**Six-axis robot arm on a pedestal, for machine tending**

**Who needs it and why**
- Machine shops that load castings and forgings too heavy for people into machine tools.
- One arm serves a conveyor and the machines around it, over three shifts.

**What it must do**
- Payload: 300 kg, with its centre up to 240 mm in front of the tool face and 270 mm off its axis.
- Reach: 2,700 mm from the vertical axis to the wrist centre.
- Travel, from column to tool face: ±185°, 135°, 275°, ±350°, ±122.5°, ±350°.
- Top speed, same order: 105, 101, 107, 122, 113 and 175°/s.
- Repeatability: ±0.1 mm.
- Every axis holds its load when power fails.

**What it fits**
- Tools to ISO 9409-1-160-11-M12.
- The customer's drive cabinet: 600 V motor supply, 24 V brakes.
- Air (1/2 inch hose), fieldbus and 24 V, 2 A, available on the forearm.
- Machine doors: the robot's foot stands 600 mm above the floor.
- Fork trucks with forks 100 × 40 mm.

**Limits**
- Mass with pedestal: at most 1,800 kg.
- Floor plate: at most 1,300 × 1,150 mm, anchored to concrete.
- Coolant mist and dust: IP54.
- Up to 50 °C in the hall.

**Business**
- 800 a year.
- Build cost: at most €32,000, without cabinet and gripper.
- Processes and suppliers are open.

The designer's answer:

**What 300 kg at full stretch asks**

The payload weighs 2,943 N. I split the reach into 350 mm from the column's axis to the shoulder, a link arm of 1,150 and a forearm of 1,200. The tool face lies 240 mm beyond the wrist centre, so the load's centre is 1.68 m from the elbow and 2.83 m from the shoulder. The payload alone then asks 8,330 N m of the shoulder. The links add about 4,900 (estimate): 13,200 N m in all.

**Carrying the shoulder's load**

The largest motor I want to buy gives 30 N m at standstill. Through 267 to 1 at 80% efficiency it holds 6,400 N m. Without help the shoulder would need a 62 N m motor and a reducer of nearly twice the rating. A counterweight 0.5 m behind the shoulder that takes 7,500 N m would weigh 1,530 kg, which alone nearly uses up the mass limit.

So a hydraulic cylinder pulls on a 200 mm crank of the link arm against two nitrogen accumulators. Bore 60 less rod 36 leaves 1,810 mm². At the forward end of travel the gas stands at about 213 bar: 38.5 kN on a lever of 194 mm, or 7,500 N m. The motor keeps 5,700. With the arm stretched back at the other end, the cylinder pulls the other way and helps again; there it leaves the motor about 6,300 N m (estimate). After fast strokes at 55 °C I estimate just under 300 bar, so cylinder and accumulators are rated for 350, where a bursting disc opens.

**One link arm, beside the forearm**

A parallelogram would let the elbow motor sit low on the column, but it locks near 0° and 180° and cannot give 275°. I put the motor at the elbow and a single link arm on the right, so the forearm swings past it. The price is twist in the link arm.

At its waist the link arm is a box of about 258 × 229 mm with 15 mm walls. The payload bends it there with 2,943 N × 2.15 m = 6,300 N m, about 6 MPa. Stiffness and sound casting set the wall, not strength.

**A wrist without cables**

Motors inside the wrist would need cables that bear 700° of roll. All three wrist motors therefore sit in the forearm. Two at its rear drive forward through tubes of 32 × 2 mm; the third sits on the wrist's rear wall, and the tubes pass it with 5 mm to spare. Over 0.9 m such a tube whirls at about 6,300 rpm and runs at 4,400 at most. A solid 20 mm bar would whirl at 3,000.

Nested shafts and mitre gears carry the fifth and sixth drives round the corners. Lip seals part the wrist's oil rooms.

**Torque and speed, axis by axis**

Two motor sizes serve all six axes, which keeps the purchase price down: 30 N m for the main axes and 9 N m for the wrist, both to 4,500 rpm.

- Column: 256 to 1 gives 6,100 N m, and 105°/s needs 4,480 rpm. No weight acts here, only inertia.
- Shoulder: about 7,200 N m needed at worst at 20 °C, with the link arm leaning forward and the forearm folded back, where the cylinder pulls the wrong way (estimate); 6,400 rated; 4,500 rpm.
- Elbow: about 6,400 N m needed with the wrist bent so that the load lies furthest out, 6,000 rated; 4,490 rpm.
- Roll and bend: with the load's centre 551 mm from the wrist centre, the payload alone needs 1,620 N m; 1,550 rated.
- Tool face: 2,943 N × 0.27 m = 795 N m needed, 1,000 rated; 4,490 rpm.

The reducers are bought cycloidal units whose own bearings carry the joints; the bend axis has a ball bearing on its other side too. The first is hollow, for the cables. Its motor stands beside the axis and drives a 104-tooth gear with a 26-tooth pinion. That mesh has 0.1 mm of backlash on a 130 mm radius; divided by the 64 to 1 behind it, this moves the tool face 0.035 mm at full stretch. The same gear's mesh with the reducer's planets adds about 0.11 mm, together ±0.07. I therefore accept hobbed, induction-hardened flanks and save the grinding, although they run at 15 m/s.

**Castings, plates and turned pieces**

Base, column, link arm and wrist neck are sand-cast ductile iron. Forearm and swing housing are sand-cast A356, because their weight hangs on the elbow and shoulder. At 800 a year a pattern costs little per piece, while metal dies for parts this large would not pay. Cored walls are nominally 11 to 17 mm in the forearm, link arm and column. Thick bosses need feeding, and the joint faces carry 4 mm of stock for milling.

The pedestal is welded from flat plate: a 20 mm sole, 10 mm walls and a 40 mm top that is milled after welding. Brackets and the connector box are laser-cut sheet. Gears and shafts are mostly 42CrMo4, turned, hobbed and induction-hardened.

Motors, reducers, bearings, mitre gears, accumulators, seals and connectors are bought.

**Turning 370° with cables inside**

Harness and dress pack rise through an 80 mm bore on the first axis. Below it each lies in a loose coil on a sheet floor. With the rise, each is about 2 m long from clamp to clamp, so 185° of turn is spread at some 95° per metre. The motor harness then runs through the hollow link arm. Air, fieldbus and 24 V go outside in a conduit, where they are easy to reach. Earth wires bridge the first three joints.

A fixed stop cannot allow more than 360°. A lug with rubber buffers therefore pushes a sliding pin 77 mm to either side.

**Building and servicing it**

The first reducer, column and base are joined on a bench and bolted to the pedestal with eight M24 screws. Shoulder reducer, link arm, elbow and forearm follow. The wrist's gearbox and neck are built apart, with the sixth motor, and go on as one unit; then the rear motors push their shafts in, and splined sleeves with conical mouths find the pinions. The swing housing, its reducers and the tool flange come next. The cylinder is hung in and charged, cables are laid, oil is filled, and each axis is zeroed with a gauge pin.

To take the wrist off, the sixth motor's two plugs are pulled through the forearm's wall first. Each oil room has its own plugs.

**Check against the brief**

- Payload: missed at the full offset. Shoulder, elbow, roll and bend run up to about 12% over rated torque at 20 °C, though far under peak. With the load's centre on the tool face all axes stay within rating at 20 °C (estimate); in a hot hall the gas pulls harder, and the shoulder can run some 10% over with the forearm folded back. These four axes need stronger motors, with reducers, motor cables and plugs rated to match, sized for the full offset in a hot hall: at the shoulder about 2,300 N m from the weights and 5,600 from the cylinder at 55 °C (estimate), so with a tenth in hand its motor must give 1.1 × 7,900 / (267 × 0.8) = 41 N m. That adds mass and cost.
- Reach: missed by 4 mm. The link arm stops 5° above horizontal, which gives 2,696 mm. It must grow to 1,155 mm: 350 + 1,155 × cos 5° + 1,200 = 2,700.6 mm.
- Travel: met at the joints, with stops just beyond ±185°, 135°, 275° and ±122.5° and none on roll and tool face; the life of the cable coils is to be tested.
- Speeds: met singly. Full torque and top speed are not available together, and the fifth and sixth motors also turn with the fourth axis; the speed reached with 300 kg must still be worked out.
- Repeatability: not shown. The first axis' gears alone take ±0.07 of the ±0.1 mm; the other axes' play and the reducers' lost motion must be added up, then tested. There are no encoders on the outputs.
- Holding without power: met; the main brakes hold 40 N m, where the shoulder asks 7,900 / 267 = 30 and the elbow 6,400 / 252 = 25, and the wrist's hold 12, where 1,620 / 216 = 7.5 is the most.
- Tool face, cabinet supply and forearm services: met, with 11 M12 threads on a 160 mm circle, 600 V motors with 24 V brakes, and a 1/2 inch hose fitting, fieldbus and 24 V, 2 A.
- Foot height: met, 600 mm.
- Forks: met; pockets on both sides of the base take 100 × 40, with 112 mm clear in width and over 50 in height.
- Mass: about 1,575 kg as drawn (estimate). That leaves 225 kg for the stronger drives and the column's stop, to be checked once they are drawn.
- Floor plate: met, 1,168 × 1,000 mm against 1,300 × 1,150. The pull on its eight anchors in the concrete is yet to be calculated.
- IP54: to be tested for motors, gears, plugs and the electronics' case; missed by the connector box, which has open holes. These must be plugged, the box's folded corners welded shut, and lid, panels and the cable entry from the base sealed, because 600 V contacts lie inside.
- 50 °C: met for cylinder pressure by estimate, just under 300 bar against 350; motor heating is to be tested.
- Three shifts: not shown. The life of reducers, bearings and cylinder must be worked out for the buyer's cycle.
- Cost: not costed; quotes must be set against the €32,000 before release. Two motor sizes, sand castings, flat-plate weldments and unground first-axis teeth serve it.

Other weak spots: the sliding stop holds a slow overrun, but a runaway at full speed bends its pin, which must then be renewed. So that the arm cannot swing on into people, pin, slot and lug must be worked out and tested to stop 300 kg at full stretch and full speed, which may make the base heavier. Neither this stop nor the changes listed above are drawn yet; all of them must be before release. The unground gear pair may be noisy. The first castings should be X-rayed at their thick bosses.

design.py (build123d, millimetres) builds the pieces and their assembly, and ends with product, the parts list, where each made piece names the folder of its shop programs. Its other words: bodies: what moves as one, the first standing still; joins: how the copies of a body hold; joints: a tree, each at 0 in the pose drawn; loops: pins that close a linkage; couples: gears, screws, belts and cables; followers: pushed along until they touch; order: each copy with the way it comes from, and how far; show: about six seconds of the product at work; stands: false if it is held, hung or bolted down; mounted: what a wall, door or bench holds; pushed: stays until it is moved on; yearly: how many are made in a year; spec: the ratings, loads, sizes and flows of such a product; drives: what moves each axis; tools: tool points with their payload; harnesses: wires and cables with their ends, holds and runs, cut to length; tolerances: datums, sizes and fits that matter, by piece. Part 1 of 5:

FILE: design.py
"""Six-axis heavy robot arm, 2,700 mm reach, on a welded pedestal.

x runs to the right, y the way the arm reaches, z up. Each link is drawn in the frame of its own axis.
"""

import math
from collections import defaultdict, namedtuple
from contextlib import contextmanager, nullcontext
from functools import cache

from build123d import *


# ---------------------------------------------------------------- axes and pose
PEDESTAL_HEIGHT = 600
SHOULDER_OUT, SHOULDER_UP = 350, 675
LINK_LENGTH = 1150
FOREARM_LENGTH, FOREARM_DROP = 1200, 41
FLANGE_OUT = 240
POSE = {"A1": 0, "A2": -120, "A3": 135, "A4": 0, "A5": 30, "A6": 0}  # the controller's angles
RANGE = {"A1": (-185, 185), "A2": (-140, -5), "A3": (-120, 155), "A4": (-350, 350), "A5": (-122.5, 122.5), "A6": (-350, 350)}
SPEED = {"A1": 105, "A2": 101, "A3": 107, "A4": 122, "A5": 113, "A6": 175}
PAYLOAD = 300
ZERO = {"A1": 0, "A2": -120, "A3": 120, "A4": 0, "A5": 0, "A6": 0}  # where each gauge pin meets its notch

# ---------------------------------------------------------------- shop sizes
STOCK = 4  # on the machined faces of castings
LEAD_IN = 0.5
RAMP = 15  # degrees, of an edge that a seal is pushed over
PLAY = 0.04  # off a shaft or spigot that slips in
TUBE_PLAY = 0.15  # off a spigot that is welded into a drawn tube
PILOT = 0.03  # off the spigot of a motor or reducer (h6 in H7)
TIGHT = 0.025  # of a hub on its pilot
HOUSED = 0.01  # off a bearing's housing (M7); all ball bearings have C3 clearance
FLOATING = 0.02  # on the housing of a ring that slides in (G7)
DRIVEN = 0.08  # on the cable tube, which is pressed in
SNUG = 0.01  # of a bearing on its shaft: the mean interference of k5
SQUEEZE = 0.7  # of a piston or rod seal, on a side
CORD, REBATE_WIDTH, REBATE_DEPTH = 2, 3, 1.6  # an O-ring between two faces is squeezed by 20%
FLOAT = 0.4  # along a shaft whose two bearings sit in different pieces
BACKLASH, FINE_BACKLASH, SPLINE_PLAY = 0.12, 0.05, 0.03  # off a tooth: as a rule, on the first axis, which no weight holds on one flank, and of a spline
SMALL_SPLINE, LARGE_SPLINE, WHEEL_SPLINE, SLEEVE_SPLINE = (0.5, 22), (0.5, 48), (1, 38), (1, 18)  # module and teeth, on shafts of 12, 25, 40 and 20
HOB_ROOM = {SMALL_SPLINE: 5, LARGE_SPLINE: 6.5, SLEEVE_SPLINE: 10}
HUB_PILOT = 5.5  # behind its spline a hub is centred on the plain shaft
SPOT_FACE = 2  # into the cast skin, under a screw head
REAM_ROOM = 2  # drilled under a blind reamed hole
PITCH = {3: 0.5, 4: 0.7, 5: 0.8, 6: 1, 8: 1.25, 10: 1.5, 12: 1.75, 16: 2, 20: 2.5, 24: 3}
CLEARANCE = {3: 3.4, 4: 4.5, 5: 5.5, 6: 6.6, 8: 9, 10: 11, 12: 13.5, 16: 17.5, 24: 26}
HEAD = {3: 5.5, 4: 7, 5: 8.5, 6: 10, 8: 13, 10: 16, 12: 18, 16: 24, 24: 36}  # ISO 4762
CLINCH = {4: (5.4, 7.9, 2), 6: (8.7, 11, 4)}  # self-clinching nuts: hole, diameter, height
KEY = {6: (6, 3.5, 2.8), 10: (8, 5, 3.3)}  # DIN 6885 by width: height, depth in the shaft, depth in the hub
BEND_K = 0.43

# A feature's plane "at" has its z pointing out of the metal, toward the tool.
Holes = namedtuple("Holes", "at spots d depth kind through pitch sink", defaults=("drill", False, None, 0))  # kind: drill, tap, ream, flat; sink: a 90 degree mouth
Seat = namedtuple("Seat", "at d top floor kind", defaults=("pocket",))  # a round milled place: face, pocket, fit (with a lead-in) or sealed (a fit under an O-ring's rebate)
Round = namedtuple("Round", "outside inside threads ramps", defaults=((), (), ()))  # steps (d, from, to); threads (d, pitch, from, to, male); ramps (z, d there, 1 outside or -1 inside)
Teeth = namedtuple("Teeth", "module count z0 z1")
Keyseat = namedtuple("Keyseat", "d width length z")  # in a shaft of diameter d, on +x, centred at z
Keyway = namedtuple("Keyway", "d width z0 z1")  # in a bore of diameter d, on +x
Flats = namedtuple("Flats", "across d z0 z1")  # for a spanner, on +x and -x of a step of diameter d
Shaft = namedtuple("Shaft", "blank teeth keyways holes splines sockets flats backlash", defaults=((),) * 6 + (BACKLASH,))  # splines and their sockets are Teeth
Bend = namedtuple("Bend", "a b angle")  # the radius starts on the line from a to b; the flap lies to its right
Sheet = namedtuple("Sheet", "t outline holes taps nuts windows bends", defaults=((), (), (), (), ()))  # holes (x, y, d); taps and clinch nuts (x, y, M)


# ---------------------------------------------------------------- planes and patterns
def right(x, y=0, z=0):
    return Plane((x, y, z), (0, 1, 0), (1, 0, 0))


def left(x, y=0, z=0):
    return Plane((x, y, z), (0, 1, 0), (-1, 0, 0))


def front(y, x=0, z=0):
    return Plane((x, y, z), (1, 0, 0), (0, 1, 0))


def rear(y, x=0, z=0):
    return Plane((x, y, z), (1, 0, 0), (0, -1, 0))


def up(z, x=0, y=0):
    return Plane((x, y, z), (1, 0, 0), (0, 0, 1))


def down(z, x=0, y=0):
    return Plane((x, y, z), (1, 0, 0), (0, 0, -1))


def polar(radius, angle, centre=(0, 0)):
    return centre[0] + radius * math.cos(math.radians(angle)), centre[1] + radius * math.sin(math.radians(angle))


def facing(x, spot, angle):
    """The plane at x and spot (y, z) that looks along angle, counted about x from +y."""
    return Plane((x, *spot), (1, 0, 0), (0, *polar(1, angle)))


def circle_of(count, diameter, start=None):
    """Evenly spaced spots; the first lies half a step from the x axis, or at start."""
    return tuple(polar(diameter / 2, (180 / count if start is None else start) + 360 * k / count) for k in range(count))


def corners(u, v, centre=(0, 0)):
    return tuple((centre[0] + a * u, centre[1] + b * v) for a, b in ((-1, -1), (1, -1), (1, 1), (-1, 1)))


def oblong(u0, u1, v0, v1, r=0):
    return (u0, v0, r), (u1, v0, r), (u1, v1, r), (u0, v1, r)


# ---------------------------------------------------------------- features
def outline(points):
    """The face inside corners (u, v) or (u, v, radius)."""
    spots, rim = [Vector(p[0], p[1]) for p in points], []
    for k, (point, here) in enumerate(zip(points, spots)):
        radius = point[2] if len(point) > 2 else 0
        a, b = (spots[k - 1] - here).normalized(), (spots[(k + 1) % len(spots)] - here).normalized()
        half = math.radians(a.get_angle(b)) / 2
        back = radius / math.tan(half)
        rim.append((here + a * back, here + (a + b).normalized() * (radius / math.sin(half) - radius), here + b * back) if radius else (here,))
    edges = []
    for corner, following in zip(rim, rim[1:] + rim[:1]):
        if len(corner) == 3:
            edges.append(Edge.make_three_point_arc(*corner))
        if (following[0] - corner[-1]).length > 1e-6:
            edges.append(Edge.make_line(corner[-1], following[0]))
    return Face(Wire(edges))


def pad(at, points, z0, z1, mode=Mode.ADD):
    extrude(at.offset(z0) * outline(points), z1 - z0, dir=at.z_dir, mode=mode)


def turn(profile, at=Plane.XY, mode=Mode.ADD):
    """Revolves corners (diameter, z) or (diameter, z, radius) about the z axis of at."""
    half = Plane(at.origin, at.x_dir, -at.y_dir) * outline([(p[0] / 2, *p[1:]) for p in profile])
    revolve(half, Axis(at.origin, at.z_dir), mode=mode)


def boss(at, d, z0, z1, bore=0, edge=0, mode=Mode.ADD):
    turn([(bore, z0), (d, z0), (d, z1, edge), (bore, z1)], at, mode)


def rods(at, spots, d, z0, z1):
    return [Solid.make_cylinder(d / 2, z1 - z0, Plane(at.from_local_coords((u, v, z0)), at.x_dir, at.z_dir)) for u, v in spots]


def pins(at, spots, d, z0, z1, mode=Mode.ADD):
    add(rods(at, spots, d, z0, z1), mode=mode)


def pitch_of(holes):
    return holes.pitch or PITCH[holes.d]


def drill(*groups):
    """Under a blind thread the tap drill goes three pitches further."""
    cores = [rod for holes in groups if holes.kind == "tap" and not holes.through
             for rod in rods(holes.at, holes.spots, holes.d - pitch_of(holes), -holes.depth - 3 * pitch_of(holes), -holes.depth)]
    cores += [holes.at * Pos(u, v, -holes.depth) * Rot(180, 0, 0) * Solid.make_cone(holes.d / 2, 0, 0.3 * holes.d)
              for holes in groups if holes.kind == "drill" and not holes.through for u, v in holes.spots]
    cores += [rod for holes in groups if holes.kind == "ream" and not holes.through
              for rod in rods(holes.at, holes.spots, holes.d - 0.3, -holes.depth - REAM_ROOM, -holes.depth)]
    cores += [holes.at * Pos(u, v) * Rot(180, 0, 0) * Solid.make_cone(holes.sink / 2, 0, holes.sink / 2) for holes in groups if holes.sink for u, v in holes.spots]
    if groups:
        add([rod for holes in groups for rod in rods(holes.at, holes.spots, holes.d, -holes.depth, 0)] + cores, mode=Mode.SUBTRACT)


def drilled(blank, *groups):
    with BuildPart() as piece:
        add(blank)
        drill(*groups)
    return piece.part


DOWEL_HALF = 10


def dowel_holes(at, spots):
    """For half of a wrist dowel."""
    return Holes(at, spots, 8, DOWEL_HALF, "ream")


def gauge_holes(at, wall):
    """The thread of a zeroing cartridge, and the way of its pin through a thick wall."""
    return [Holes(at, [(0, 0)], 8 - PITCH[8], wall, through=True), Holes(at, [(0, 0)], 8, 10, "tap")]


def notch(at):
    """The zeroing pin finds the bottom of this cone."""
    return Holes(at, [(0, 0)], 2, 4, sink=6)


def mill(*seats):
    for at, d, top, floor, kind in seats:
        rim = top - REBATE_DEPTH * (kind == "sealed")
        mouth = [(d, rim - LEAD_IN), (d + 2 * LEAD_IN, rim)] if kind in ("fit", "sealed") else [(d, top)]
        rebate = [(d + 2 * REBATE_WIDTH, z) for z in (rim, top) if kind == "sealed"]
        turn([(0, floor), (d, floor), *mouth, *rebate, (0, top)], at, Mode.SUBTRACT)


def is_cored(seat):
    return seat.d >= 70 and seat.top - seat.floor > 2 * STOCK


def core_out(*seats):
    """The larger seats are cast in, with stock on floor and wall."""
    for seat in filter(is_cored, seats):
        boss(seat.at, seat.d - 2 * STOCK, seat.floor + STOCK, seat.top + STOCK + 1, mode=Mode.SUBTRACT)


def stepped(steps, side, ramps=()):
    """The corners of a run of steps, with a lead-in or a ramp on each outer edge; side is 1 on a shaft and -1 in a bore."""
    def edge(d, z, way):
        mouth = next((mouth for at, mouth, on_side in ramps if on_side == side and math.isclose(at, z)), None)
        return [(mouth, z), (d, z + way * abs(mouth - d) / 2 / math.tan(math.radians(RAMP)))] if mouth else [(d - 2 * side * LEAD_IN, z), (d, z + way * LEAD_IN)]

    points = []
    for k, (d, z0, z1) in enumerate(steps):
        low = k == 0 or side * (d - steps[k - 1][0]) > 2 * LEAD_IN
        high = k == len(steps) - 1 or side * (d - steps[k + 1][0]) > 2 * LEAD_IN
        points += edge(d, z0, 1) if low and d else [(d, z0)]
        points += edge(d, z1, -1)[::-1] if high and d else [(d, z1)]
    return [point for point, before in zip(points, [None] + points) if not ramps or point != before]


def lathe(blank):
    inside = blank.inside or [(0, blank.outside[0][1], blank.outside[-1][2])]
    turn(stepped(blank.outside, 1, blank.ramps) + stepped(inside, -1, blank.ramps)[::-1])


def half_tooth(module, count, radius, backlash=BACKLASH):
    """Half the angle that a 20 degree involute tooth fills at that radius."""
    pitch_radius, pressure = module * count / 2, math.radians(20)
    there = math.acos(min(1, pitch_radius * math.cos(pressure) / radius))
    return math.degrees(math.pi / 2 / count - backlash / 2 / pitch_radius + math.tan(pressure) - pressure - math.tan(there) + there)


def tip_of(teeth):
    return teeth.module * (teeth.count + 2)


def hob(teeth, backlash=BACKLASH):
    """Cuts the gaps; a tooth stands on +x."""
    module, count, z0, z1 = teeth
    root, tip = module * (count / 2 - 1.25), module * (count / 2 + 1.05)
    foot = max(module * count / 2 * math.cos(math.radians(20)), root + 0.25 * module)
    edges = []
    for k in range(count):
        rise, fall, following = ([polar(r, 360 * n / count + side * half_tooth(module, count, r, backlash)) for r in (root, foot, (foot + tip) / 2, tip)]
                                 for n, side in ((k, -1), (k, 1), (k + 1, -1)))
        edges += [Edge.make_line(*rise[:2]), Edge.make_three_point_arc(*rise[1:]), Edge.make_line(rise[3], fall[3]),
                  Edge.make_three_point_arc(*fall[:0:-1]), Edge.make_line(fall[1], fall[0]), Edge.make_line(fall[0], following[0])]
    extrude(up(z0) * Face(Wire.make_circle(tip + module), [Wire(edges)]), z1 - z0, dir=(0, 0, 1), mode=Mode.SUBTRACT)


def crest(spline):
    """The step of a shaft that an involute spline is hobbed on."""
    return spline.module * (spline.count + 1.6), spline.z0, spline.z1


def splined(size, end, seat):
    """The spline from a shaft's end toward the seat at z, short of it by the room that the hob needs."""
    return Teeth(*size, *sorted((end, seat - math.copysign(HOB_ROOM[size], seat - end))))


def relief(spline, way):
    """The step that the hob runs out in, above (1) or below (-1) the spline."""
    z = spline.z1 if way > 0 else spline.z0
    return spline.module * (spline.count - 2.6), *sorted((z, z + way * HOB_ROOM[spline[:2]]))


def between(splines, *steps):
    """The steps of a shaft with a spline on each end."""
    return [crest(splines[0]), relief(splines[0], 1), *steps, relief(splines[1], -1), crest(splines[1])]


def throat(socket):
    """The step of a bore that a spline's socket is broached in."""
    return socket.module * (socket.count - 1.2), socket.z0, socket.z1


def socket_outline(socket):
    module, count = socket[:2]
    radii = [module * (count / 2 + height) for height in (-0.7, -0.2, 0.3, 0.9)]
    return [polar(r, 360 * k / count + side * half_tooth(module, count, r, 0)) for k in range(count) for side in (-1, 1) for r in radii[::-side]]


def spline_socket(socket):
    pad(Plane.XY, socket_outline(socket), socket.z0, socket.z1, Mode.SUBTRACT)


def key_outline(seat):
    return oblong(-seat.width / 2, seat.width / 2, -seat.length / 2, seat.length / 2, seat.width / 2)


def key_floor(seat):
    return right(seat.d / 2 - KEY[seat.width][1], 0, seat.z)


def key(seat):
    pad(key_floor(seat), key_outline(seat), 0, KEY[seat.width][0])


def set_screw_tap(d, bore, z):
    """Through a hub, on -x: opposite its keyway, if it has one."""
    return Holes(left(-d / 2, 0, z), [(0, 0)], 6, (d - bore) / 2 + 1, "tap", True)


def broach(way):
    pad(Plane.XY, oblong(0, way.d / 2 + KEY[way.width][2], -way.width / 2, way.width / 2), way.z0, way.z1, Mode.SUBTRACT)


def flat_faces(flats):
    return [(at(side * flats.across / 2, 0, (flats.z0 + flats.z1) / 2), corners(flats.d / 2, (flats.z1 - flats.z0) / 2)) for at, side in ((right, 1), (left, -1))]


def turned(shaft):
    """A turned piece with its teeth, splines, keyways, flats and holes."""
    with BuildPart() as piece:
        lathe(shaft.blank)
        for teeth in shaft.teeth:
            hob(teeth, shaft.backlash)
        for spline in shaft.splines:
            hob(spline, SPLINE_PLAY)
        for socket in shaft.sockets:
            spline_socket(socket)
        for way in shaft.keyways:
            broach(way)
        for flats in shaft.flats:
            for at, points in flat_faces(flats):
                pad(at, points, 0, flats.d / 2, Mode.SUBTRACT)
        drill(*shaft.holes)
    return piece.part


def hexagon(flats, z0, z1, at=Plane.XY, mode=Mode.ADD):
    pad(at, circle_of(6, flats / math.cos(math.pi / 6), 0), z0, z1, mode)


# ---------------------------------------------------------------- lofts
def section(at, points, wall):
    """A closed wire round corners (u, v, setback), each blended over its setback; inside a wall, by two facets."""
    spots, blends, edges = [Vector(u, v) for u, v, _ in points], [], []
    for k, here in enumerate(spots):
        a, b = (here + (there - here) * min(points[k][2] / (there - here).length, 0.48) for there in (spots[k - 1], spots[(k + 1) % len(spots)]))
        blends.append((a, here, b))
    for blend, following in zip(blends, blends[1:] + blends[:1]):
        curve = Edge.make_bezier(*blend)
        edges += [Edge.make_line(blend[0], curve @ 0.5), Edge.make_line(curve @ 0.5, blend[2])] if wall else [curve]
        edges.append(Edge.make_line(blend[2], following[0]))
    return at * Wire(edges)


def even(rows, count):
    """Rows at even steps, on curves that pass through the given ones and never overshoot them."""
    steps = [math.hypot(b[0] - a[0], max(abs(v - u) for u, v in zip(a[1:3], b[1:3]))) for a, b in zip(rows, rows[1:])]
    rates = [[(v - u) / h for u, v in zip(a, b)] for a, b, h in zip(rows, rows[1:], steps)]
    slopes = [rates[0], *([2 * p * q / (p + q) if p * q > 0 else 0 for p, q in zip(a, b)] for a, b in zip(rates, rates[1:])), rates[-1]]
    for i in range(count):
        s, k = i * sum(steps) / (count - 1), 0
        while k < len(steps) - 1 and s > steps[k]:
            s, k = s - steps[k], k + 1
        t, h = s / steps[k], steps[k]
        yield [(1 + 2 * t) * (1 - t) ** 2 * a + t * (1 - t) ** 2 * h * p + t * t * (3 - 2 * t) * b + t * t * (t - 1) * h * q
               for a, b, p, q in zip(rows[k], rows[k + 1], slopes[k], slopes[k + 1])]


def body(rows, shape, wall=0, count=20):
    """A smooth solid through the sections that shape gives for the rows; with wall, the room inside it."""
    return Solid.make_loft([shape(*row, wall) for row in even(rows, count)])


# ---------------------------------------------------------------- sheet metal
def bend_radius(t):
    return 1.5 * t


def allowance(t, angle):
    return math.radians(abs(angle)) * (bend_radius(t) + BEND_K * t)


def bend_frame(bend):
    """In the flat: x runs across the bend toward the flap, y along it."""
    along = (Vector(bend.b) - Vector(bend.a)).normalized()
    return Plane(Vector(bend.a), (along.Y, -along.X, 0), (0, 0, 1))


def bend_axis(t, bend):
    height = t + bend_radius(t) if bend.angle > 0 else -bend_radius(t)
    return Axis((*bend.a, height), bend_frame(bend).y_dir * (-1 if bend.angle > 0 else 1))


def on_flap(t, bend, along, out):
    """The spot of the flat that lies so far along the bend and so far beyond the end of its radius."""
    spot = bend_frame(bend).from_local_coords((allowance(t, bend.angle) + out, along))
    return spot.X, spot.Y


def flap(t, bend, out, r=0):
    """The corners that a square flap adds to a flat's outline."""
    return bend.a, (*on_flap(t, bend, 0, out), r), (*on_flap(t, bend, math.dist(bend.a, bend.b), out), r), bend.b


def fold(sheet, spot):
    """The move that takes a spot of the flat to its place on the bent piece."""
    for bend in sheet.bends:
        local = bend_frame(bend).to_local_coords(Vector(spot[0], spot[1]))
        if local.X > 0 and -100 < local.Y < math.dist(bend.a, bend.b) + 100:
            axis = bend_axis(sheet.t, bend)
            back = bend_frame(bend).x_dir * -allowance(sheet.t, bend.angle)
            return Pos(axis.position) * Location((0, 0, 0), axis.direction, abs(bend.angle)) * Pos(back - axis.position)
    return Location()


def on_sheet(sheet, spot, side=1):
    """The place on the bent piece's upper (1) or lower (-1) face over a spot of the flat; its z points out."""
    return fold(sheet, spot) * (up(sheet.t, *spot[:2]) if side > 0 else down(0, *spot[:2])).location


def nut_holes(sheet):
    return [(x, y, CLINCH[size][0]) for x, y, size in sheet.nuts]


def bent(sheet):
    """A laser-cut blank with its holes, and its flaps folded."""
    with BuildPart() as blank:
        pad(Plane.XY, sheet.outline, 0, sheet.t)
        for window in sheet.windows:
            pad(Plane.XY, window, 0, sheet.t, Mode.SUBTRACT)
        for x, y, d in (*sheet.holes, *sheet.taps, *nut_holes(sheet)):
            pins(Plane.XY, [(x, y)], d, 0, sheet.t, Mode.SUBTRACT)
        for bend in sheet.bends:
            pad(bend_frame(bend), oblong(0, allowance(sheet.t, bend.angle), 0, math.dist(bend.a, bend.b)), 0, sheet.t, Mode.SUBTRACT)
    with BuildPart() as piece:
        add([fold(sheet, tuple(panel.center())) * panel for panel in blank.solids()])
        for bend in sheet.bends:
            frame = bend_frame(bend)
            edge = Plane(frame.origin, frame.y_dir, frame.x_dir) * outline(oblong(0, math.dist(bend.a, bend.b), 0, sheet.t))
            revolve(edge, bend_axis(sheet.t, bend), abs(bend.angle))
    return piece.part


# ================================================================ standard parts
BEARINGS = {"6001": (12, 28, 8), "6002": (15, 32, 9), "6004": (20, 42, 12), "6005": (25, 47, 12), "6804": (20, 32, 7),
            "6008": (40, 68, 15), "6010": (50, 80, 16), "6818": (90, 115, 13)}  # ISO 15: bore, outside, width
BUFFER_HEIGHT = 30
BUFFERS = {"Buffer": (50, BUFFER_HEIGHT, 10, 15), "Lug buffer": (40, 15, 8, 10), "Wrist buffer": (20, 5, 6, 8)}  # diameter, height, thread, stud
CLAMPS = {"Conduit clamp": (80, 62, 44), "Harness clamp": (41, 40, 30), "Bundle clamp": (35, 40, 26), "Hose clamp": (25, 40, 24),
          "Lead clamp": (13, 26, 20)}  # bore, height of the middle, width
CLAMP_STUD = 12
POST_LENGTH = 55
SET_SCREW = 6
GAUGES = {"Gauge cartridge": 23, "Elbow gauge cartridge": 43, "Shoulder gauge cartridge": 81}  # reach of the pin at rest
BONDED_SEALS, BONDED_T = {10: (10.7, 16), 12: (12.7, 18), 18: (18.7, 26)}, 1.5  # by thread: bore, outside
CLIP_T, CLIP_SLOT, CLIP_ROOM = 1.75, 1.85, 0.15  # the circlips for 40 and 42, their grooves, and from these to what they hold
TOOTHED_T, TERMINAL_T = 0.8, 1.5  # under an earth screw
NUTS = {6: (10, 5.2), 8: (13, 6.8), 10: (16, 5), 16: (24, 8), 25: (30, 4), 32: (36, 4)}  # flats, height


def make_screw(d, length):
    with BuildPart() as screw:
        turn([(0, -length), (d - 1.2, -length), (d, 0.6 - length), (d, 0), (HEAD[d], 0), (HEAD[d], 0.9 * d), (HEAD[d] - 0.18 * d, d), (0, d)])
        hexagon({3: 2.5, 4: 3, 5: 4, 6: 5, 8: 6, 10: 8, 12: 10, 16: 14, 24: 19}[d], 0.45 * d, d, mode=Mode.SUBTRACT)
    return screw.part


def make_set_screw():
    with BuildPart() as screw:
        turn([(0, -SET_SCREW), (SET_SCREW - 1.2, -SET_SCREW), (SET_SCREW, 0.6 - SET_SCREW), (SET_SCREW, 0), (0, 0)])
        hexagon(3, -2.3, 0, mode=Mode.SUBTRACT)
    return screw.part


def make_nut(d):
    flats, height = NUTS[d]
    with BuildPart() as nut:
        hexagon(flats, 0, height)
        boss(Plane.XY, d, 0, height, mode=Mode.SUBTRACT)
    return nut.part


def make_clinch_nut(d):
    shank, outside, height = CLINCH[d]
    with BuildPart() as nut:
        turn([(d, -0.9), (shank, -0.9), (shank, 0), (outside, 0), (outside, height), (d, height)])
    return nut.part


def make_o_ring(bore, cord):
    with BuildPart() as ring:
        Torus((bore + cord) / 2, cord / 2)
    return ring.part


def make_ring(bore, d, width):
    with BuildPart() as ring:
        boss(Plane.XY, d, 0, width, bore)
    return ring.part


def make_bearing_ring(size, outer):
    bore, d, width = BEARINGS[size]
    seat, race = d if outer else bore, bore + 0.32 * (d - bore) + 0.06 * outer
    with BuildPart() as ring:
        turn([(seat, 0), (race, 0), (race, 0.4 * width), (race - 0.07 * (d - bore), width / 2), (race, 0.6 * width), (race, width), (seat, width)])
    return ring.part


def make_shaft_seal(shaft, d, width):
    """DIN 3760 A; the air side lies on z = 0."""
    h = d - shaft
    with BuildPart() as seal:
        turn([(shaft + a * h, b * width) for a, b in [(0.2, 0), (1, 0), (1, 1), (0.75, 1), (0.75, 0.3), (0.35, 0.3), (0.35, 0.95), (0.2, 0.95), (0, 0.75), (0, 0.65), (0.2, 0.3)]])
    return seal.part


def make_bead_seal(seat, running, width):
    """It lies in a groove of diameter seat, and its bead bears on the diameter running."""
    out = math.copysign(2 * SQUEEZE, running - seat)
    with BuildPart() as seal:
        turn([(seat, 0), (running - 2 * out, 0), (running + out, 0.4 * width), (running + out, 0.6 * width), (running - 2 * out, width), (seat, width)])
    return seal.part


def make_dowel(d, length):
    with BuildPart() as dowel:
        turn([(0, 0), (0.8 * d, 0), (d, 0.1 * d), (d, length - 0.1 * d), (0.8 * d, length), (0, length)])
    return dowel.part


def make_sword_pin(d, length, nose, tight):
    """Its nose keeps two narrow lands, on +y and -y, and is free along x."""
    seat, land = d + tight, round(0.09 * d, 1)
    with BuildPart() as pin:
        turn([(0, 0), (0.8 * d, 0), (d - PLAY, 0.1 * d), (d - PLAY, nose), (seat, nose), (seat, length - 0.1 * d), (0.8 * d, length), (0, length)])
        for side in (1, -1):
            pad(Plane.XY, [(side * u, v) for u, v in ((land, -d / 2), (d, -d / 2), (d, d / 2), (land, d / 2), (0.375 * d, 0))], 0, nose, Mode.SUBTRACT)
    return pin.part


def make_screw_plug(d, length, collar=0):
    """Without a collar (DIN 906) it seals in its taper thread."""
    with BuildPart() as plug:
        boss(Plane.XY, d, -length, 0)
        if collar:
            boss(Plane.XY, collar, 0, 3)
        hexagon(d / 2, -length / 2, 3, mode=Mode.SUBTRACT)
    return plug.part


def make_buffer(d, height, thread, length):
    with BuildPart() as buffer:
        boss(Plane.XY, d, 0, height, edge=0.08 * d)
        boss(Plane.XY, thread, -length, 0)
    return buffer.part


def make_circlip():
    """DIN 471, 12 x 1."""
    with BuildPart() as clip:
        boss(up(0, -0.4), 14.9, 0, 1)
        pins(Plane.XY, [(7, 2.6), (7, -2.6)], 3.6, 0, 1)
        pins(Plane.XY, [(7, 2.6), (7, -2.6)], 1.7, 0, 1, Mode.SUBTRACT)
        boss(Plane.XY, CLIP_GROOVE[0], 0, 1, mode=Mode.SUBTRACT)
        pad(Plane.XY, oblong(0, 10, -1, 1), 0, 1, Mode.SUBTRACT)
    return clip.part


def make_large_circlip(d, groove):
    """DIN 471 on a shaft of diameter d, DIN 472 in a bore."""
    side = math.copysign(1, d - groove)
    eyes = [polar(d / 2 + 2.9 * side, angle) for angle in (-16, 16)]
    with BuildPart() as clip:
        turn([(groove, 0), (groove + 8 * side, 0), (groove + 8 * side, CLIP_T), (groove, CLIP_T)])
        pins(Plane.XY, eyes, 5.5, 0, CLIP_T)
        pins(Plane.XY, eyes, 2.5, 0, CLIP_T, Mode.SUBTRACT)
        pad(Plane.XY, oblong(0, d, -2.5, 2.5), 0, CLIP_T, Mode.SUBTRACT)
    return clip.part


def make_gauge_cartridge(reach):
    """A spring keeps the pin back; the probe that is screwed on in place of the cap pushes it out by up to 6."""
    with BuildPart() as cartridge:
        boss(down(0), 3, 0, reach, edge=1.2)
        boss(Plane.XY, 8, -8, 0)
        hexagon(17, 0, 5)
        boss(Plane.XY, 16, 5, 14, edge=2)
    return cartridge.part


def make_clamp(bore, height, width):
    """A hinged polyamide ring with its catch, on a foot with an M10 stud; the conduit runs along x."""
    foot = max(0.3 * bore, 7.5)
    with BuildPart() as clamp:
        turn([(bore, -width / 2), (bore + 22, -width / 2, 4), (bore + 22, width / 2, 4), (bore, width / 2)], right(0, 0, height))
        pad(right(0, 0, height), oblong(-bore / 2 - 18, bore / 2 + 18, -10, 10, 4), -width / 3, width / 3)
        pad(Plane.XY, oblong(5 - width / 2, width / 2 - 5, -foot, foot, 4), 0, height - bore / 4)
        boss(right(0, 0, height), bore, -width, width, mode=Mode.SUBTRACT)
        boss(Plane.XY, 10, -CLAMP_STUD, 0)
    return clamp.part


def make_clamp_post():
    with BuildPart() as post:
        hexagon(22, 0, POST_LENGTH)
        boss(Plane.XY, 10, -14, 0)
        boss(up(POST_LENGTH), 10, -16, 0, mode=Mode.SUBTRACT)
    return post.part


# ================================================================ servo motors
Motor = namedtuple("Motor", "name flange lip side corner length spigot circle screw shaft reach key")
MAIN_MOTOR = Motor("Main motor", 190, 14, 180, 32, 216, 180, 215, 12, 32, 58, Keyseat(32, 10, 40, 32))
WRIST_MOTOR = Motor("Wrist motor", 126, 10, 126, 24, 228, 110, 145, 8, 19, 40, Keyseat(19, 6, 28, 22))
SOCKET_RISE, SOCKET_NOSE = 24, 30
CAP_D, CAP_HEIGHT = 36, 16
SHAFT_TAP = Holes(up(MAIN_MOTOR.reach), [(0, 0)], 12, 28, "tap")  # DIN 332 D
# The sixth motor lies inside the forearm: its two straight sockets look at holes in the wall
A6_SOCKET_ANGLE, A6_SOCKET_R, A6_SOCKET_Z = 120, 92, (-198, -138)
A6_MOUTHS = [Plane((*polar(A6_SOCKET_R, -A6_SOCKET_ANGLE), z), (0, 0, -1), (*polar(1, -A6_SOCKET_ANGLE), 0)) for z in A6_SOCKET_Z]
PLUG_D, PLUG_IN, PLUG_OUT, PLUG_KNEE, PLUG_NOSE = 28, 12, 70, 56, 30  # angled M23 plug
MOTOR_SEAL = (35, 5)  # in its front shield, which is a wall of the wrist's oil room: outside and width
BOOT_D, BOOT_DEPTH, PLUG_WALL = 44, 10, 36  # its grommet, and how far the wall's face lies from the mouth


def motor_sockets(motor):
    """The mouths of the power and the resolver socket (M23); z is the way the plug comes out."""
    x = motor.side / 2 + SOCKET_RISE
    if motor is MAIN_MOTOR:
        return [Plane((x, y + SOCKET_NOSE, z), (1, 0, 0), (0, 1, 0)) for y, z in ((-42, -128), (-15, -190))]
    return [Plane((x, y, z + SOCKET_NOSE), (1, 0, 0), (0, 0, 1)) for y, z in ((-17, -140), (17, -208))]


def motor_screws(motor, at):
    return Holes(at, circle_of(4, motor.circle), motor.screw, motor.screw + 9, "tap")


def make_motor_housing(motor, built_in=False):
    def octagon(side, corner):
        a, b = side / 2, side / 2 - corner
        return [(u, v, 3) for u, v in ((a, -b), (a, b), (b, a), (-b, a), (-a, b), (-a, -b), (-b, -a), (b, -a))]

    end, room, seat = -motor.length, motor.side - 24, 2 * motor.shaft + 8
    with BuildPart() as housing:
        pad(Plane.XY, octagon(motor.side, 0.3 * motor.side), end, end + 20)  # the resolver's cover
        chamfer(housing.faces().sort_by(Axis.Z)[0].edges(), 2)
        for spot in circle_of(4, motor.side - 20):  # its screws
            boss(down(end, *spot), HEAD[4], 0, 3, edge=1)
            hexagon(3, 1, 3, down(end, *spot), Mode.SUBTRACT)
        pad(Plane.XY, octagon(motor.side - 3, motor.corner - 1), end + 20, -motor.lip)
        for z0, z1 in ((end + 20, end + 44), (end + 46, -122), (-120, -30), (-28, -motor.lip)):  # rear shield, brake, stator and front shield
            pad(Plane.XY, octagon(motor.side, motor.corner), z0, z1)
        pins(Plane.XY, circle_of(4, motor.circle), HEAD[motor.screw] + 5, end, -motor.lip, Mode.SUBTRACT)
        pad(Plane.XY, octagon(motor.flange, motor.flange - (motor.circle + 2.4 * motor.screw) / math.sqrt(2)), -motor.lip, 0)
        pins(Plane.XY, circle_of(4, motor.circle), CLEARANCE[motor.screw], -motor.lip, 0, Mode.SUBTRACT)
        boss(Plane.XY, motor.spigot - PILOT, 0, 3.5, edge=LEAD_IN)
        turn([(0, 0), (CAP_D - 6, 0), (CAP_D - 6, 6), (CAP_D, 6), (CAP_D, CAP_HEIGHT, 3), (0, CAP_HEIGHT)], down(end))
        turn([(0, 4), (motor.shaft + 4, 4), (motor.shaft + 4, -6), (seat, -6), (seat, -22), (room, -22), (room, -140), (seat, -140),
              (seat, -156), (room, -156), (room, end + 6), (0, end + 6)], mode=Mode.SUBTRACT)
        for mouth in () if built_in else motor_sockets(motor):
            knee = mouth.offset(-SOCKET_NOSE).origin
            pad(right(motor.side / 2, knee.Y, knee.Z), oblong(-15, 15, -15, 15, 4), -2, 5)
            boss(right(motor.side / 2, knee.Y, knee.Z), 27, 5, SOCKET_RISE + 15, edge=3)
            boss(mouth, 23, -SOCKET_NOSE, 0)
        if built_in:
            for mouth in A6_MOUTHS:
                boss(mouth, 23, -SOCKET_NOSE, 0)
            mill(Seat(Plane.XY, MOTOR_SEAL[0], 3.5, -MOTOR_SEAL[1], "fit"))
    return housing.part


def make_motor_plug():
    """The socket's mouth lies on z = 0, and the cable leaves along x."""
    with BuildPart() as plug:
        turn([(23, -PLUG_IN), (PLUG_D, -PLUG_IN, 1), (PLUG_D, PLUG_OUT, 4), (0, PLUG_OUT), (0, 0), (23, 0)])
        boss(right(0, 0, PLUG_KNEE), 20, 0, PLUG_NOSE, edge=2)
    return plug.part


def make_plug_grommet():
    bore = PLUG_D - SQUEEZE
    with BuildPart() as grommet:
        turn([(bore, -BOOT_DEPTH), (BOOT_D, -BOOT_DEPTH, 1), (BOOT_D, 0), (BOOT_D + 8, 0), (BOOT_D + 8, 3, 1.5), (bore, 3)])
    return grommet.part


def make_motor_stator(motor):
    d, bore = motor.side - 24, motor.side / 2 + 2
    with BuildPart() as stator:
        turn([(bore + 6, -136, 5), (d - 8, -136, 5), (d - 8, -26, 5), (bore + 6, -26, 5)])  # winding
        boss(Plane.XY, d, -122, -40, bore)  # laminations
    return stator.part


def make_motor_rotor(motor):
    journal = motor.shaft + 3
    with BuildPart() as rotor:
        lathe(Round([(16, 8 - motor.length, -186), (journal, -186, -139.9), (journal + 6, -139.9, -122), (motor.side / 2, -122, -40),
                     (journal + 6, -40, -22.1), (journal, -22.1, 0), (motor.shaft - PLAY, 0, motor.reach)]))
        boss(Plane.XY, motor.side - 50, -168, -163)  # brake disc
        key(motor.key)
        if motor is MAIN_MOTOR:
            drill(SHAFT_TAP)
    return rotor.part


def make_motor_bearing(motor):
    return make_ring(motor.shaft + 3 + PLAY, 2 * motor.shaft + 8, 16)


def make_motor_brake(motor):
    d, bore = motor.side - 32, motor.shaft + 8
    with BuildPart() as brake:
        boss(Plane.XY, d, -188, -156, bore)
        boss(Plane.XY, d - 14, -168.3, -162.7, mode=Mode.SUBTRACT)
    return brake.part


def make_motor_resolver(motor):
    with BuildPart() as resolver:
        boss(up(6 - motor.length), 52, 0, 18, 17)
    return resolver.part


# ================================================================ cycloidal reducers of the main axes
# d, flange, body, spigot, face: outside sizes; discs: where the two discs begin; ring, pins: the pin circle
Reducer = namedtuple("Reducer", "axis d flange body spigot face circle screws screw discs ring pins module sun planet bore pilot taps")
A1_GEAR = Reducer("A1", 490, 78, 410, 10, 120, 450, 18, 16, 42, 360, 72, 2.5, 56, 49, 100, 150, circle_of(18, 330))
A2_GEAR = Reducer("A2", 395, 46, 340, 22, 69, 368, 24, 12, 2, 296, 60, 2, 16, 71, 44, 80,
                  tuple(polar(100 if a <= 200 else 115, a) for a in range(160, 381, 20)) + circle_of(6, 110, 0))
A3_GEAR = Reducer("A3", 330, 46, 280, 22, 69, 306, 30, 10, 2, 244, 54, 1.5, 17, 79, 36, 80, circle_of(16, 196))
ECCENTRIC, RING_PIN, DISC, CRANK_D, THROW_D = 1.5, 8, 15, 26, 48
PLANET_WIDTH = 12
DOWEL_SPOT = {"A1": (0, 115), "A2": (0, -85), "A3": (0, 65)}
A1_DRAIN = Holes(up(A1_GEAR.face), [(-125, 0)], 16, 12, "tap", True, 1.5)  # reached through a window of the base
A1_NOTCH = notch(front(A1_GEAR.d / 2, 0, 23))


def crank_spots(gear):
    return circle_of(3, gear.module * (gear.sun + gear.planet), 90)


def planet_z(gear):
    return gear.discs - 34 - PLANET_WIDTH


def ratio_of(gear):
    """Turns of the sun, seen from the case, for one turn of the carrier."""
    return 1 + gear.pins * gear.planet / gear.sun


def case_screws(gear, at):
    return Holes(at, circle_of(gear.screws, gear.circle), gear.screw, gear.screw + 12, "tap")


def make_pin_ring(gear):
    race, z0, z1, end = gear.body - 16, gear.discs - 1, gear.discs + 2 * DISC + 2, gear.face - 7
    with BuildPart() as case:
        lathe(Round([(gear.body - PILOT, -gear.spigot, 0), (gear.d, 0, gear.flange), (gear.body, gear.flange, end)],
                    [(race, -gear.spigot, z0), (gear.ring, z0, z1), (race, z1, end)]))
        pins(Plane.XY, circle_of(gear.pins, gear.ring, 0), RING_PIN, z0 + 1, z1 - 1)
        pins(Plane.XY, circle_of(gear.screws, gear.circle), CLEARANCE[gear.screw], 0, gear.flange, Mode.SUBTRACT)
        if gear is A1_GEAR:  # scallops between the screws
            pins(Plane.XY, circle_of(gear.screws, gear.d - 12, 0), 44, 40, gear.flange, Mode.SUBTRACT)
            drill(A1_NOTCH)
        if gear is A3_GEAR:  # a spare boss on the rim
            boss(Plane((*polar(gear.d / 2, 212), 14), z_dir=(*polar(1, 212), 0)), 24, -3, 3, edge=2)
    return case.part


def make_carrier(gear):
    seat, z0, z1 = gear.body - 60, gear.discs - 1, gear.discs + 2 * DISC + 2
    with BuildPart() as carrier:
        lathe(Round([(seat + 14, z0 - 27, z0 - 17), (seat, z0 - 17, z0)]))
        lathe(Round([(seat, z1, z1 + 17), (gear.body - 36, z1 + 17, gear.face), (gear.pilot - PLAY, gear.face, gear.face + 5)]))
        pins(Plane.XY, [(-u, -v) for u, v in crank_spots(gear)], THROW_D - 2 * ECCENTRIC - 1, z0, z1)
        pins(Plane.XY, crank_spots(gear), CRANK_D + PLAY, z0 - 27, z1 + 8, Mode.SUBTRACT)
        boss(Plane.XY, gear.bore, z0 - 27, gear.face + 5 if gear is A1_GEAR else z0, mode=Mode.SUBTRACT)
        pins(up(gear.face), gear.taps, 16, -26, 0, Mode.SUBTRACT)
        pins(up(gear.face), [DOWEL_SPOT[gear.axis]], 8, -12, 0, Mode.SUBTRACT)
        if gear is A1_GEAR:  # the drain reaches the discs' room, and the gap over the lip seal
            drill(A1_DRAIN, A1_DRAIN._replace(d=12, depth=gear.face - z1, kind="drill"))
            boss(left(A1_DRAIN.spots[0][0], 0, gear.face - 20), 8, 0, gear.body / 2, mode=Mode.SUBTRACT)
    return carrier.part


def make_main_bearing_ring(gear, outer):
    """An angular-contact ring, parted from its mate along the cone that the balls run on."""
    bore, d = gear.body - 60, gear.body - 16
    with BuildPart() as ring:
        turn([(d, 0), (d, 16), (d - 12, 16), (bore + 16, 0)] if outer else [(bore, 1), (bore + 16.8, 1), (d - 11.2, 17), (bore, 17)])
    return ring.part


def make_crank(gear):
    with BuildPart() as crank:
        boss(Plane.XY, CRANK_D, planet_z(gear), gear.discs + 2 * DISC + 9.9)
        pins(up(gear.discs), [(ECCENTRIC, 0)], THROW_D - PLAY, -0.9, DISC + 0.5)
        pins(up(gear.discs), [(-ECCENTRIC, 0)], THROW_D - PLAY, DISC + 0.5, 2 * DISC + 1.9)
    return crank.part


def make_planet(gear):
    teeth = Teeth(gear.module, gear.planet, 0, PLANET_WIDTH)
    with BuildPart() as planet:
        boss(Plane.XY, tip_of(teeth), 0, PLANET_WIDTH, CRANK_D)
        hob(teeth)
    return planet.part


def cycloid(ring, n, pin, throw):
    """The rim that rolls in a ring of n pins; it has one lobe fewer."""
    def rim(angle):
        normal = Vector(polar(-throw * n, n * angle, polar(ring / 2, angle))).normalized()
        spot = Vector(polar(-throw, n * angle, polar(ring / 2, angle))) - normal * (pin / 2 + 0.2)
        return spot.X, spot.Y

    return [rim(45 * k / (n - 1)) for k in range(8 * (n - 1))]


def make_cycloid_disc(gear):
    with BuildPart() as disc:
        pad(Plane.XY, cycloid(gear.ring, gear.pins, RING_PIN, ECCENTRIC), 0, DISC)
        pins(Plane.XY, [(s * u, s * v) for u, v in crank_spots(gear) for s in (1, -1)], THROW_D, 0, DISC, Mode.SUBTRACT)
        boss(Plane.XY, gear.bore + 6, 0, DISC, mode=Mode.SUBTRACT)
    return disc.part


# ================================================================ compact cycloidal reducers of the wrist
# The case's seating face lies on z = 0 and its flange above it
# z0, z1: the ends of the case; out0, out1: the ends of the output; stub: the input's end and shoulder; discs: where they begin
# rings: bore, outside and width of the crossed-roller rings, and where each begins; dowels: one clocks each output about its pilot
Compact = namedtuple("Compact", "axis ratio d flange body z0 z1 circle screws screw out0 out1 stub spline bore taps discs rings dowels")
A4_GEAR = Compact("A4", 59, 240, 35, 200, -10, 65, 220, 16, 10, -8, 70, (-69, -49), Teeth(*WHEEL_SPLINE, -69, -54.5), 30,
                  tuple(polar(80, side * a) for side in (1, -1) for a in (10, 30, 80, 100, 150, 170)), 24, (130, 190, 25, [-6]), [polar(80, 55)])
A5_POSTS = tuple(polar(60, side * a) for a in range(12, 169, 26) for side in (1, -1))  # the first two lie over the neck's front bore, and take no screw
A5_GEAR = Compact("A5", 59, 240, 25, 200, -30, 35, 220, 16, 8, -35, 35, (-51, -33), Teeth(*LARGE_SPLINE, -51, -38.5), 0,
                  A5_POSTS[2:], -22, (164, 192, 16, [2]), [polar(60, 20)])
A6_GEAR = Compact("A6", 154, 210, 21, 150, -28, 31, 186, 16, 8, -26, 34, (-56, -38), Teeth(*SMALL_SPLINE, -56, -43.5), 0,
                  circle_of(12, 80), None, (114, 142, 16, [-22, 2]), [polar(57, 30)])
COMPACT_THROW, COMPACT_PIN, COMPACT_DISC, COMPACT_POST = 0.8, 5, 10, 18
WHEEL_GROOVE = (37.5, A4_GEAR.stub[0] + 2, A4_GEAR.stub[0] + 2 + CLIP_SLOT)  # for the circlip that keeps the fourth axis' wheel on the input


def posts(gear):
    """Where the output reaches through the discs."""
    return A5_POSTS if gear is A5_GEAR else circle_of(10, 120)

def make_compact_case(gear):
    bore, (_, race, width, starts) = gear.body - 20, gear.rings
    with BuildPart() as case:
        lathe(Round([(gear.body - PILOT, gear.z0, 0), (gear.d, 0, gear.flange), (gear.body, gear.flange, gear.z1)], [(bore, gear.z0, gear.z1)]))
        for start in starts:
            boss(up(start), race, 0, width, mode=Mode.SUBTRACT)
        pins(Plane.XY, circle_of(gear.screws, gear.circle), CLEARANCE[gear.screw], 0, gear.flange, Mode.SUBTRACT)
        if gear.discs:
            pins(up(gear.discs), circle_of(gear.ratio + 1, bore, 0), COMPACT_PIN, 0, 2 * COMPACT_DISC + 1)
        if gear is A4_GEAR:
            pins(Plane.XY, UNIT_SCREWS.spots, CLEARANCE[UNIT_SCREWS.d], 0, gear.flange, Mode.SUBTRACT)
            drill(A4_NOTCH)
    return case.part


def make_compact_bearing(gear):
    """The crossed-roller ring between case and output."""
    bore, d, width, _ = gear.rings
    return make_ring(bore + PLAY, d, width)


def make_compact_output(gear):
    d, hub, (race, _, width, starts) = gear.body - 21, tip_of(gear.spline) + 10, gear.rings
    with BuildPart() as output:
        if gear is A5_GEAR:  # screwed through to the neck, with a pilot
            lathe(Round([(NECK_BORE - PLAY, gear.out0 - 5, gear.out0), (NECK_HEAD, gear.out0, gear.z0), (d, gear.z0, gear.out1)]))
            boss(Plane.XY, 60, gear.out0 - 5, gear.z0, mode=Mode.SUBTRACT)
            pins(up(gear.out1), gear.taps, 18, -6, 0, Mode.SUBTRACT)
        else:
            lathe(Round([(d, gear.out0, gear.out1), (WRIST_PILOT - PLAY, gear.out1, gear.out1 + 5)]))
            pins(up(gear.out1), gear.taps, 10, -17, 0, Mode.SUBTRACT)
        for start in starts:
            boss(up(start), d + 2, -0.1, width + 0.1, race, mode=Mode.SUBTRACT)
        pins(up(gear.out0 + 10 if gear is A5_GEAR else gear.out1), gear.dowels, 8, -10, 0, Mode.SUBTRACT)
        z = gear.discs or 0
        boss(Plane.XY, hub + PLAY, gear.out0 - 5, z + 26, mode=Mode.SUBTRACT)
        boss(up(z), d + 2 if gear.discs else hub + 16, -0.1, 2 * COMPACT_DISC + 1.1, mode=Mode.SUBTRACT)
        if gear.discs:
            pins(up(z), posts(gear), COMPACT_POST, -0.1, 2 * COMPACT_DISC + 1.1)
        if gear is A5_GEAR:
            pins(Plane.XY, gear.taps, CLEARANCE[10], gear.out0, gear.out1, Mode.SUBTRACT)
        if gear.bore:
            boss(Plane.XY, gear.bore + 2, 0, gear.out1 + 5, mode=Mode.SUBTRACT)
    return output.part


def make_compact_input(gear):
    hub, z = tip_of(gear.spline) + 10, gear.discs or 0
    with BuildPart() as shaft:
        lathe(Round([crest(gear.spline), (tip_of(gear.spline), gear.spline.z1, gear.stub[1]), (hub, gear.stub[1], z + 25)]))
        for k, side in enumerate((1, -1)):  # the two eccentrics
            pins(up(z + k * (COMPACT_DISC + 0.5)), [(side * COMPACT_THROW, 0)], hub + 12 - PLAY, 0, COMPACT_DISC + 0.5)
        hob(gear.spline, SPLINE_PLAY)
        if gear.bore:
            boss(Plane.XY, gear.bore, gear.stub[0], z + 25, mode=Mode.SUBTRACT)
        if gear is A4_GEAR:
            boss(Plane.XY, hub, *WHEEL_GROOVE[1:], WHEEL_GROOVE[0], mode=Mode.SUBTRACT)
    return shaft.part


def make_compact_disc(gear):
    with BuildPart() as disc:
        pad(Plane.XY, cycloid(gear.body - 20, gear.ratio + 1, COMPACT_PIN, COMPACT_THROW), 0, COMPACT_DISC)
        pins(Plane.XY, posts(gear), COMPACT_POST + 2 * COMPACT_THROW + 0.1, 0, COMPACT_DISC, Mode.SUBTRACT)
        boss(Plane.XY, tip_of(gear.spline) + 22, 0, COMPACT_DISC, mode=Mode.SUBTRACT)
    return disc.part


# Mitre gears with ground zerol teeth, which are drawn straight
# The cone's apex is the origin, and the hub ends at the mounting distance "back",
# where the thrust of the teeth keeps it against its shoulder
Mitre = namedtuple("Mitre", "module count face web hub nose back bore spline")
LARGE_MITRE = Mitre(2.5, 30, 13, 38, 45, 31, 56, 25, LARGE_SPLINE)
SMALL_MITRE = Mitre(2, 20, 8, 15.5, 24, 17, 32, 12, SMALL_SPLINE)


def mitre_seat(gear):
    """How far from the apex the plain part of its shaft begins."""
    return gear.back - HUB_PILOT + 0.5


def make_mitre_gear(gear):
    m, r, s = gear.module, gear.module * gear.count / 2, math.sqrt(0.5)
    toe = 1 - gear.face * s / r
    flank = [((r + h * m * s) / (r - h * m * s), half_tooth(m, gear.count / s, r / s + h * m, 1.5 * BACKLASH) / s) for h in (-1.25, -0.6, 0, 0.55, 1.1)]
    rim = [(slope, 360 * k / gear.count + side * half) for k in range(gear.count) for side in (-1, 1) for slope, half in flank[::-side]]
    tip, heel = (2 * (r + m * s), r - m * s), (2 * (r - 2.5 * m * s), r + 2.5 * m * s)
    socket = Teeth(*gear.spline, gear.web, gear.back - HUB_PILOT)
    with BuildPart() as wheel:
        turn([(gear.bore - TIGHT, socket.z1), (throat(socket)[0], socket.z1), (throat(socket)[0], gear.web),
              (heel[0] * toe - 2, gear.web), (heel[0] * toe, heel[1] * toe), (tip[0] * toe, tip[1] * toe), tip, heel,
              (gear.hub, heel[1]), (gear.hub, gear.back - 1), (gear.nose, gear.back - 1), (gear.nose, gear.back), (gear.bore - TIGHT, gear.back)])
        add(Solid.make_loft([Wire.make_polygon([(*polar(slope * z, a), z) for slope, a in rim]) for z in (r / 2, gear.back + 1)], True), mode=Mode.INTERSECT)
        spline_socket(socket)
    return wheel.part


# ================================================================ pedestal
TOP_X, TOP_Y, TOP_T = 530, 445, 40  # half sizes and thickness of the top plate
TOP_CUT, TOP_LAND = 2, 215  # after welding, the two strips beyond this y that the feet stand on are milled so deep
WALL_X, WALL_Y, WALL_T, FACE_BACK = 514, 430, 10, 12  # the faces stand so far back between the sides
SOLE_T, SOLE_RIM = 20, 70
WALL_HEIGHT = PEDESTAL_HEIGHT + TOP_CUT - TOP_T - SOLE_T
END_BOLTS, SIDE_BOLTS = corners(311, 375), corners(368, 265)
FOOT_PINS = [(255, -385), (-255, 385)]  # locate the foot

PEDESTAL_TOP = Sheet(TOP_T, oblong(-TOP_X, TOP_X, -TOP_Y, TOP_Y, 8), holes=[(0, 0, 600)])
TOP_SEAT = up(TOP_T - TOP_CUT)
TOP_STRIPS = [oblong(-TOP_X, TOP_X, TOP_LAND, TOP_Y + 5), oblong(-TOP_X, TOP_X, -TOP_Y - 5, -TOP_LAND)]
TOP_HOLES = [Holes(TOP_SEAT, END_BOLTS + SIDE_BOLTS, 24, TOP_T - TOP_CUT, "tap", True), Holes(TOP_SEAT, FOOT_PINS, 16 + PLAY, TOP_T - TOP_CUT, "ream", True)]
TOP_CLAMPING = Holes(up(TOP_T), corners(380, 170) + corners(380, 60), 8.5, TOP_T, through=True)
PEDESTAL_FACE = Sheet(WALL_T, oblong(WALL_T - WALL_X, WALL_X - WALL_T, 0, WALL_HEIGHT))
PEDESTAL_SIDE = Sheet(WALL_T, oblong(-WALL_Y, WALL_Y, 0, WALL_HEIGHT))
PEDESTAL_SOLE = Sheet(SOLE_T, oblong(-WALL_X - SOLE_RIM, WALL_X + SOLE_RIM, -WALL_Y - SOLE_RIM, WALL_Y + SOLE_RIM, 30),
                      holes=[(*spot, 26) for spot in corners(WALL_X + SOLE_RIM / 2, 300) + corners(380, WALL_Y + SOLE_RIM / 2)],
                      windows=[oblong(40 - WALL_X, WALL_X - 40, 40 - WALL_Y, WALL_Y - 40, 40)])


def make_pedestal_top():
    blank = bent(PEDESTAL_TOP)
    with BuildPart() as top:
        add(blank)
        for strip in TOP_STRIPS:
            pad(TOP_SEAT, strip, 0, TOP_CUT, Mode.SUBTRACT)
        drill(*TOP_HOLES, TOP_CLAMPING)
    return top.part


def make_pedestal_face():
    return bent(PEDESTAL_FACE)


def make_pedestal_side():
    return bent(PEDESTAL_SIDE)


def make_pedestal_sole():
    return bent(PEDESTAL_SOLE)


# ================================================================ base
FOOT, FOOT_T, FOOT_ARCH = 415, 30, 12
BASE_TOP, BASE_CEILING = 228, 194
COLUMN_FOOT = BASE_TOP + A1_GEAR.face
TOWER_X, TOWER_BACK, TOWER_WALL, TOWER_TOP = 110, -400, -335, 305
STOP_Y, STOP_TRAVEL, STOP_D, STOP_END, STOP_SINK = -290, 77, 40, 28, 16  # the trailing stop slides across the tower
DUCT_FLOOR = 50
TINE_X, TINE_Z, BASE_WALL = 262, 80, 15  # the cone is stepped back on both sides for forks of 100 x 40
BOLT_SEAT = FOOT_T - SPOT_FACE
EARTH_SPOTS = [(-385, -390), (385, 390)]

BASE_FEET = [oblong(u - 105, u + 105, v - 105, v + 105) for u, v in corners(325, 325)]
STOP_SLOT = oblong(-STOP_TRAVEL - STOP_END / 2, STOP_TRAVEL + STOP_END / 2, STOP_Y - STOP_END / 2 - 0.2, STOP_Y + STOP_END / 2 + 0.2, STOP_END / 2)
TOWER_FLOOR = oblong(-TOWER_X - 15, TOWER_X + 15, TOWER_WALL, -190, 12)
EARTH_FACE = Seat(up(BOLT_SEAT, *EARTH_SPOTS[0]), 30, SPOT_FACE, 0)  # left bare
BASE_SEATS = [Seat(up(BASE_TOP), 420, STOCK, 0, "face"), Seat(up(BASE_TOP), A1_GEAR.pilot, 0, -13, "fit"),
              Seat(up(BASE_TOP), 100, -13, BASE_CEILING - BASE_TOP - STOCK - 1),
              *(Seat(up(BOLT_SEAT, *spot), d, SPOT_FACE, 0) for spots, d in ((END_BOLTS, 52), (SIDE_BOLTS, 42)) for spot in spots),
              *(Seat(up(BOLT_SEAT, *spot), CLEARANCE[24], 0, -BOLT_SEAT - 0.5) for spot in END_BOLTS + SIDE_BOLTS), EARTH_FACE]
BASE_SCREWS = Holes(down(BASE_CEILING + 2), A1_GEAR.taps, CLEARANCE[16], BASE_TOP - BASE_CEILING - 2, through=True)
TOWER_TAPS = Holes(up(TOWER_TOP), [(x, -365) for x in (-90, -30, 30, 90)], 12, 22, "tap")
TOWER_DOWELS = Holes(up(TOWER_TOP), [(-60, -365), (60, -365)], 8, 14, "ream")
BOX_TAPS = Holes(rear(-FOOT), corners(95, 95, (0, 170)), 8, 16, "tap")
BOND_TAPS = Holes(rear(-FOOT), [(-96, 165), (-96, 120), (-96, 210)], 8, 16, "tap")  # for the earth wires of socket, lid and column
FORK_TAPS = Holes(up(FOOT_T), corners(390, 170), 12, 18, "tap", True)
FORK_END_TAPS = Holes(up(FOOT_T), corners(390, 303), 12, FOOT_T, "tap", True)
EARTH_TAPS = Holes(up(FOOT_T), EARTH_SPOTS, 8, FOOT_T, "tap", True)
DUCT_TAPS = Holes(down(FOOT_ARCH), [(-40, 365), (40, 365)], 10, DUCT_FLOOR - FOOT_ARCH, "tap", True)
# The loops of harness and dress pack, which take up the first axis' turn, glide on a sheet under the cone
FLOOR_TAPS = Holes(down(FOOT_ARCH), circle_of(4, 720, 0), 6, 10, "tap")
BASE_FLOOR = Sheet(2, [(*polar(v, angle + 90, polar(u, angle)), r) for angle in range(0, 360, 90) for u, v, r in ((330, -140, 60), (330, -18, 6), (372, -18, 6), (372, 18, 6), (330, 18, 6), (330, 140, 60))],
                   holes=[(*spot, CLEARANCE[6]) for spot in FLOOR_TAPS.spots])
BASE_CLAMPING = Holes(up(FOOT_T), corners(390, 205), 8, FOOT_T - 12, through=True)  # the casting is located and held by these
BASE_HOLES = [Holes(down(BASE_CEILING), A1_GEAR.taps, 26, 2, "flat"), BASE_SCREWS, TOWER_TAPS, TOWER_DOWELS, BOX_TAPS, BOND_TAPS, FORK_TAPS, FORK_END_TAPS, EARTH_TAPS, DUCT_TAPS, FLOOR_TAPS,
              Holes(up(BASE_TOP), A1_DRAIN.spots, 22, BASE_TOP - BASE_CEILING, through=True),
              Holes(up(BASE_TOP), [(0, -DOWEL_SPOT["A1"][1])], 8, BASE_TOP - BASE_CEILING, "ream", True), Holes(up(FOOT_T), FOOT_PINS, 16, FOOT_T, "ream", True)]


@cache
def base_casting():
    with BuildPart() as room:
        turn([(0, -10), (690, -10), (690, 22), (450, 174, 20), (380, BASE_CEILING, 10), (0, BASE_CEILING)])
        for side in (1, -1):
            pad(rear(0), oblong(side * (TINE_X - BASE_WALL), side * FOOT, TINE_Z - BASE_WALL, BASE_TOP, 20), -FOOT, FOOT, Mode.SUBTRACT)
    with BuildPart() as casting:
        pad(Plane.XY, oblong(-FOOT, FOOT, -FOOT, FOOT, 30), -STOCK, FOOT_T)
        for at in (rear(0), right(0)):  # the foot stands on its four corners
            pad(at, oblong(-225, 225, -20, FOOT_ARCH, 8), -FOOT, FOOT, Mode.SUBTRACT)
        turn([(0, 20), (728, 20), (470, 185, 30), (404, 205, 8), (400, BASE_TOP + STOCK), (0, BASE_TOP + STOCK)])
        pad(Plane.XY, oblong(-TOWER_X, TOWER_X, TOWER_BACK, -150, 6), 20, BASE_TOP + STOCK)
        pad(Plane.XY, oblong(-TOWER_X, TOWER_X, TOWER_BACK, TOWER_WALL, 6), 20, TOWER_TOP + STOCK)
        pad(rear(-FOOT), oblong(-TOWER_X + 1, TOWER_X - 1, 20, 282, 6), -25, 0)  # seat of the connector box
        add(room.part, mode=Mode.SUBTRACT)
        for side in (1, -1):
            pad(rear(0), oblong(side * TINE_X, side * FOOT, TINE_Z, BASE_TOP, 6), -FOOT, FOOT, Mode.SUBTRACT)
        pad(rear(-150), oblong(-82, 82, DUCT_FLOOR, 188, 20), 0, 270, Mode.SUBTRACT)  # cable duct
        for y, top in ((-205, 203), (-357, 266)):
            pad(rear(y), oblong(-87, 87, 100, top, 20), 0, 220, Mode.SUBTRACT)
        for angle in (45, 135, 225, 315):  # windows
            pad(Plane((0, 0, 0), (*polar(1, angle + 90), 0), (*polar(1, angle), 0)), [(-68, 95, 14), (68, 95, 14), (52, 168, 14), (-52, 168, 14)], 200, 340, Mode.SUBTRACT)
        core_out(*BASE_SEATS)
    return casting.part


def make_base():
    casting = base_casting()
    with BuildPart() as base:
        add(casting)
        for foot in BASE_FEET:
            pad(down(0), foot, 0, STOCK, Mode.SUBTRACT)
        pad(up(BASE_TOP), TOWER_FLOOR, 0, STOCK, Mode.SUBTRACT)
        pad(up(TOWER_TOP), oblong(-TOWER_X, TOWER_X, TOWER_BACK, TOWER_WALL), 0, STOCK, Mode.SUBTRACT)
        pad(up(BASE_TOP), STOP_SLOT, -STOP_SINK, 0, Mode.SUBTRACT)
        mill(*BASE_SEATS)
        drill(*BASE_HOLES, BASE_CLAMPING)
    return base.part


# Fork pockets: two frames welded to each rail, which clears the heads of the anchor bolts
FORK_Y, FORK_T = 320, 20
FORK_FRAME = Sheet(FORK_T, [(205, FOOT_T), (414, FOOT_T), (392, 152, 45), (205, 205, 12)],
                   windows=[[(226, 88, 10), (386, 80, 8), (374, 136, 26), (226, 168, 10)]])
FORK_RAIL = Sheet(FORK_T, [(335, -FORK_Y), (410, -FORK_Y), (410, FORK_Y), (335, FORK_Y), (335, 200, 40), (370, 110, 80), (370, -110, 80), (335, -200, 40)],
                  holes=[(x, y, HEAD[24] + 4) for x, y in SIDE_BOLTS if x > 0] + [(x, y, 14) for x, y in FORK_TAPS.spots + FORK_END_TAPS.spots if x > 0])

# First axis' stop: a buffer on the lug of the turning case pushes the pin to the end of its slot
LUG_SCREWS = [spot for spot in circle_of(A1_GEAR.screws, A1_GEAR.circle) if spot[1] > 200]
STOP_LUG = Sheet(20, [(-102, 183, 4), (-38, 207), (38, 207), (102, 183, 4), (108, 232, 12), (15, 266, 20), (15, 322, 6), (-15, 322, 6), (-15, 266, 20), (-108, 232, 12)],
                 holes=[(*spot, CLEARANCE[16]) for spot in LUG_SCREWS])
LUG_TAPS = [Holes(at(side * 15, 300, STOP_LUG.t / 2), [(0, 0)], 8, 15, "tap", True) for at, side in ((right, 1), (left, -1))]
BLOCK_SCREWS = [(-18, -262), (18, -262)]
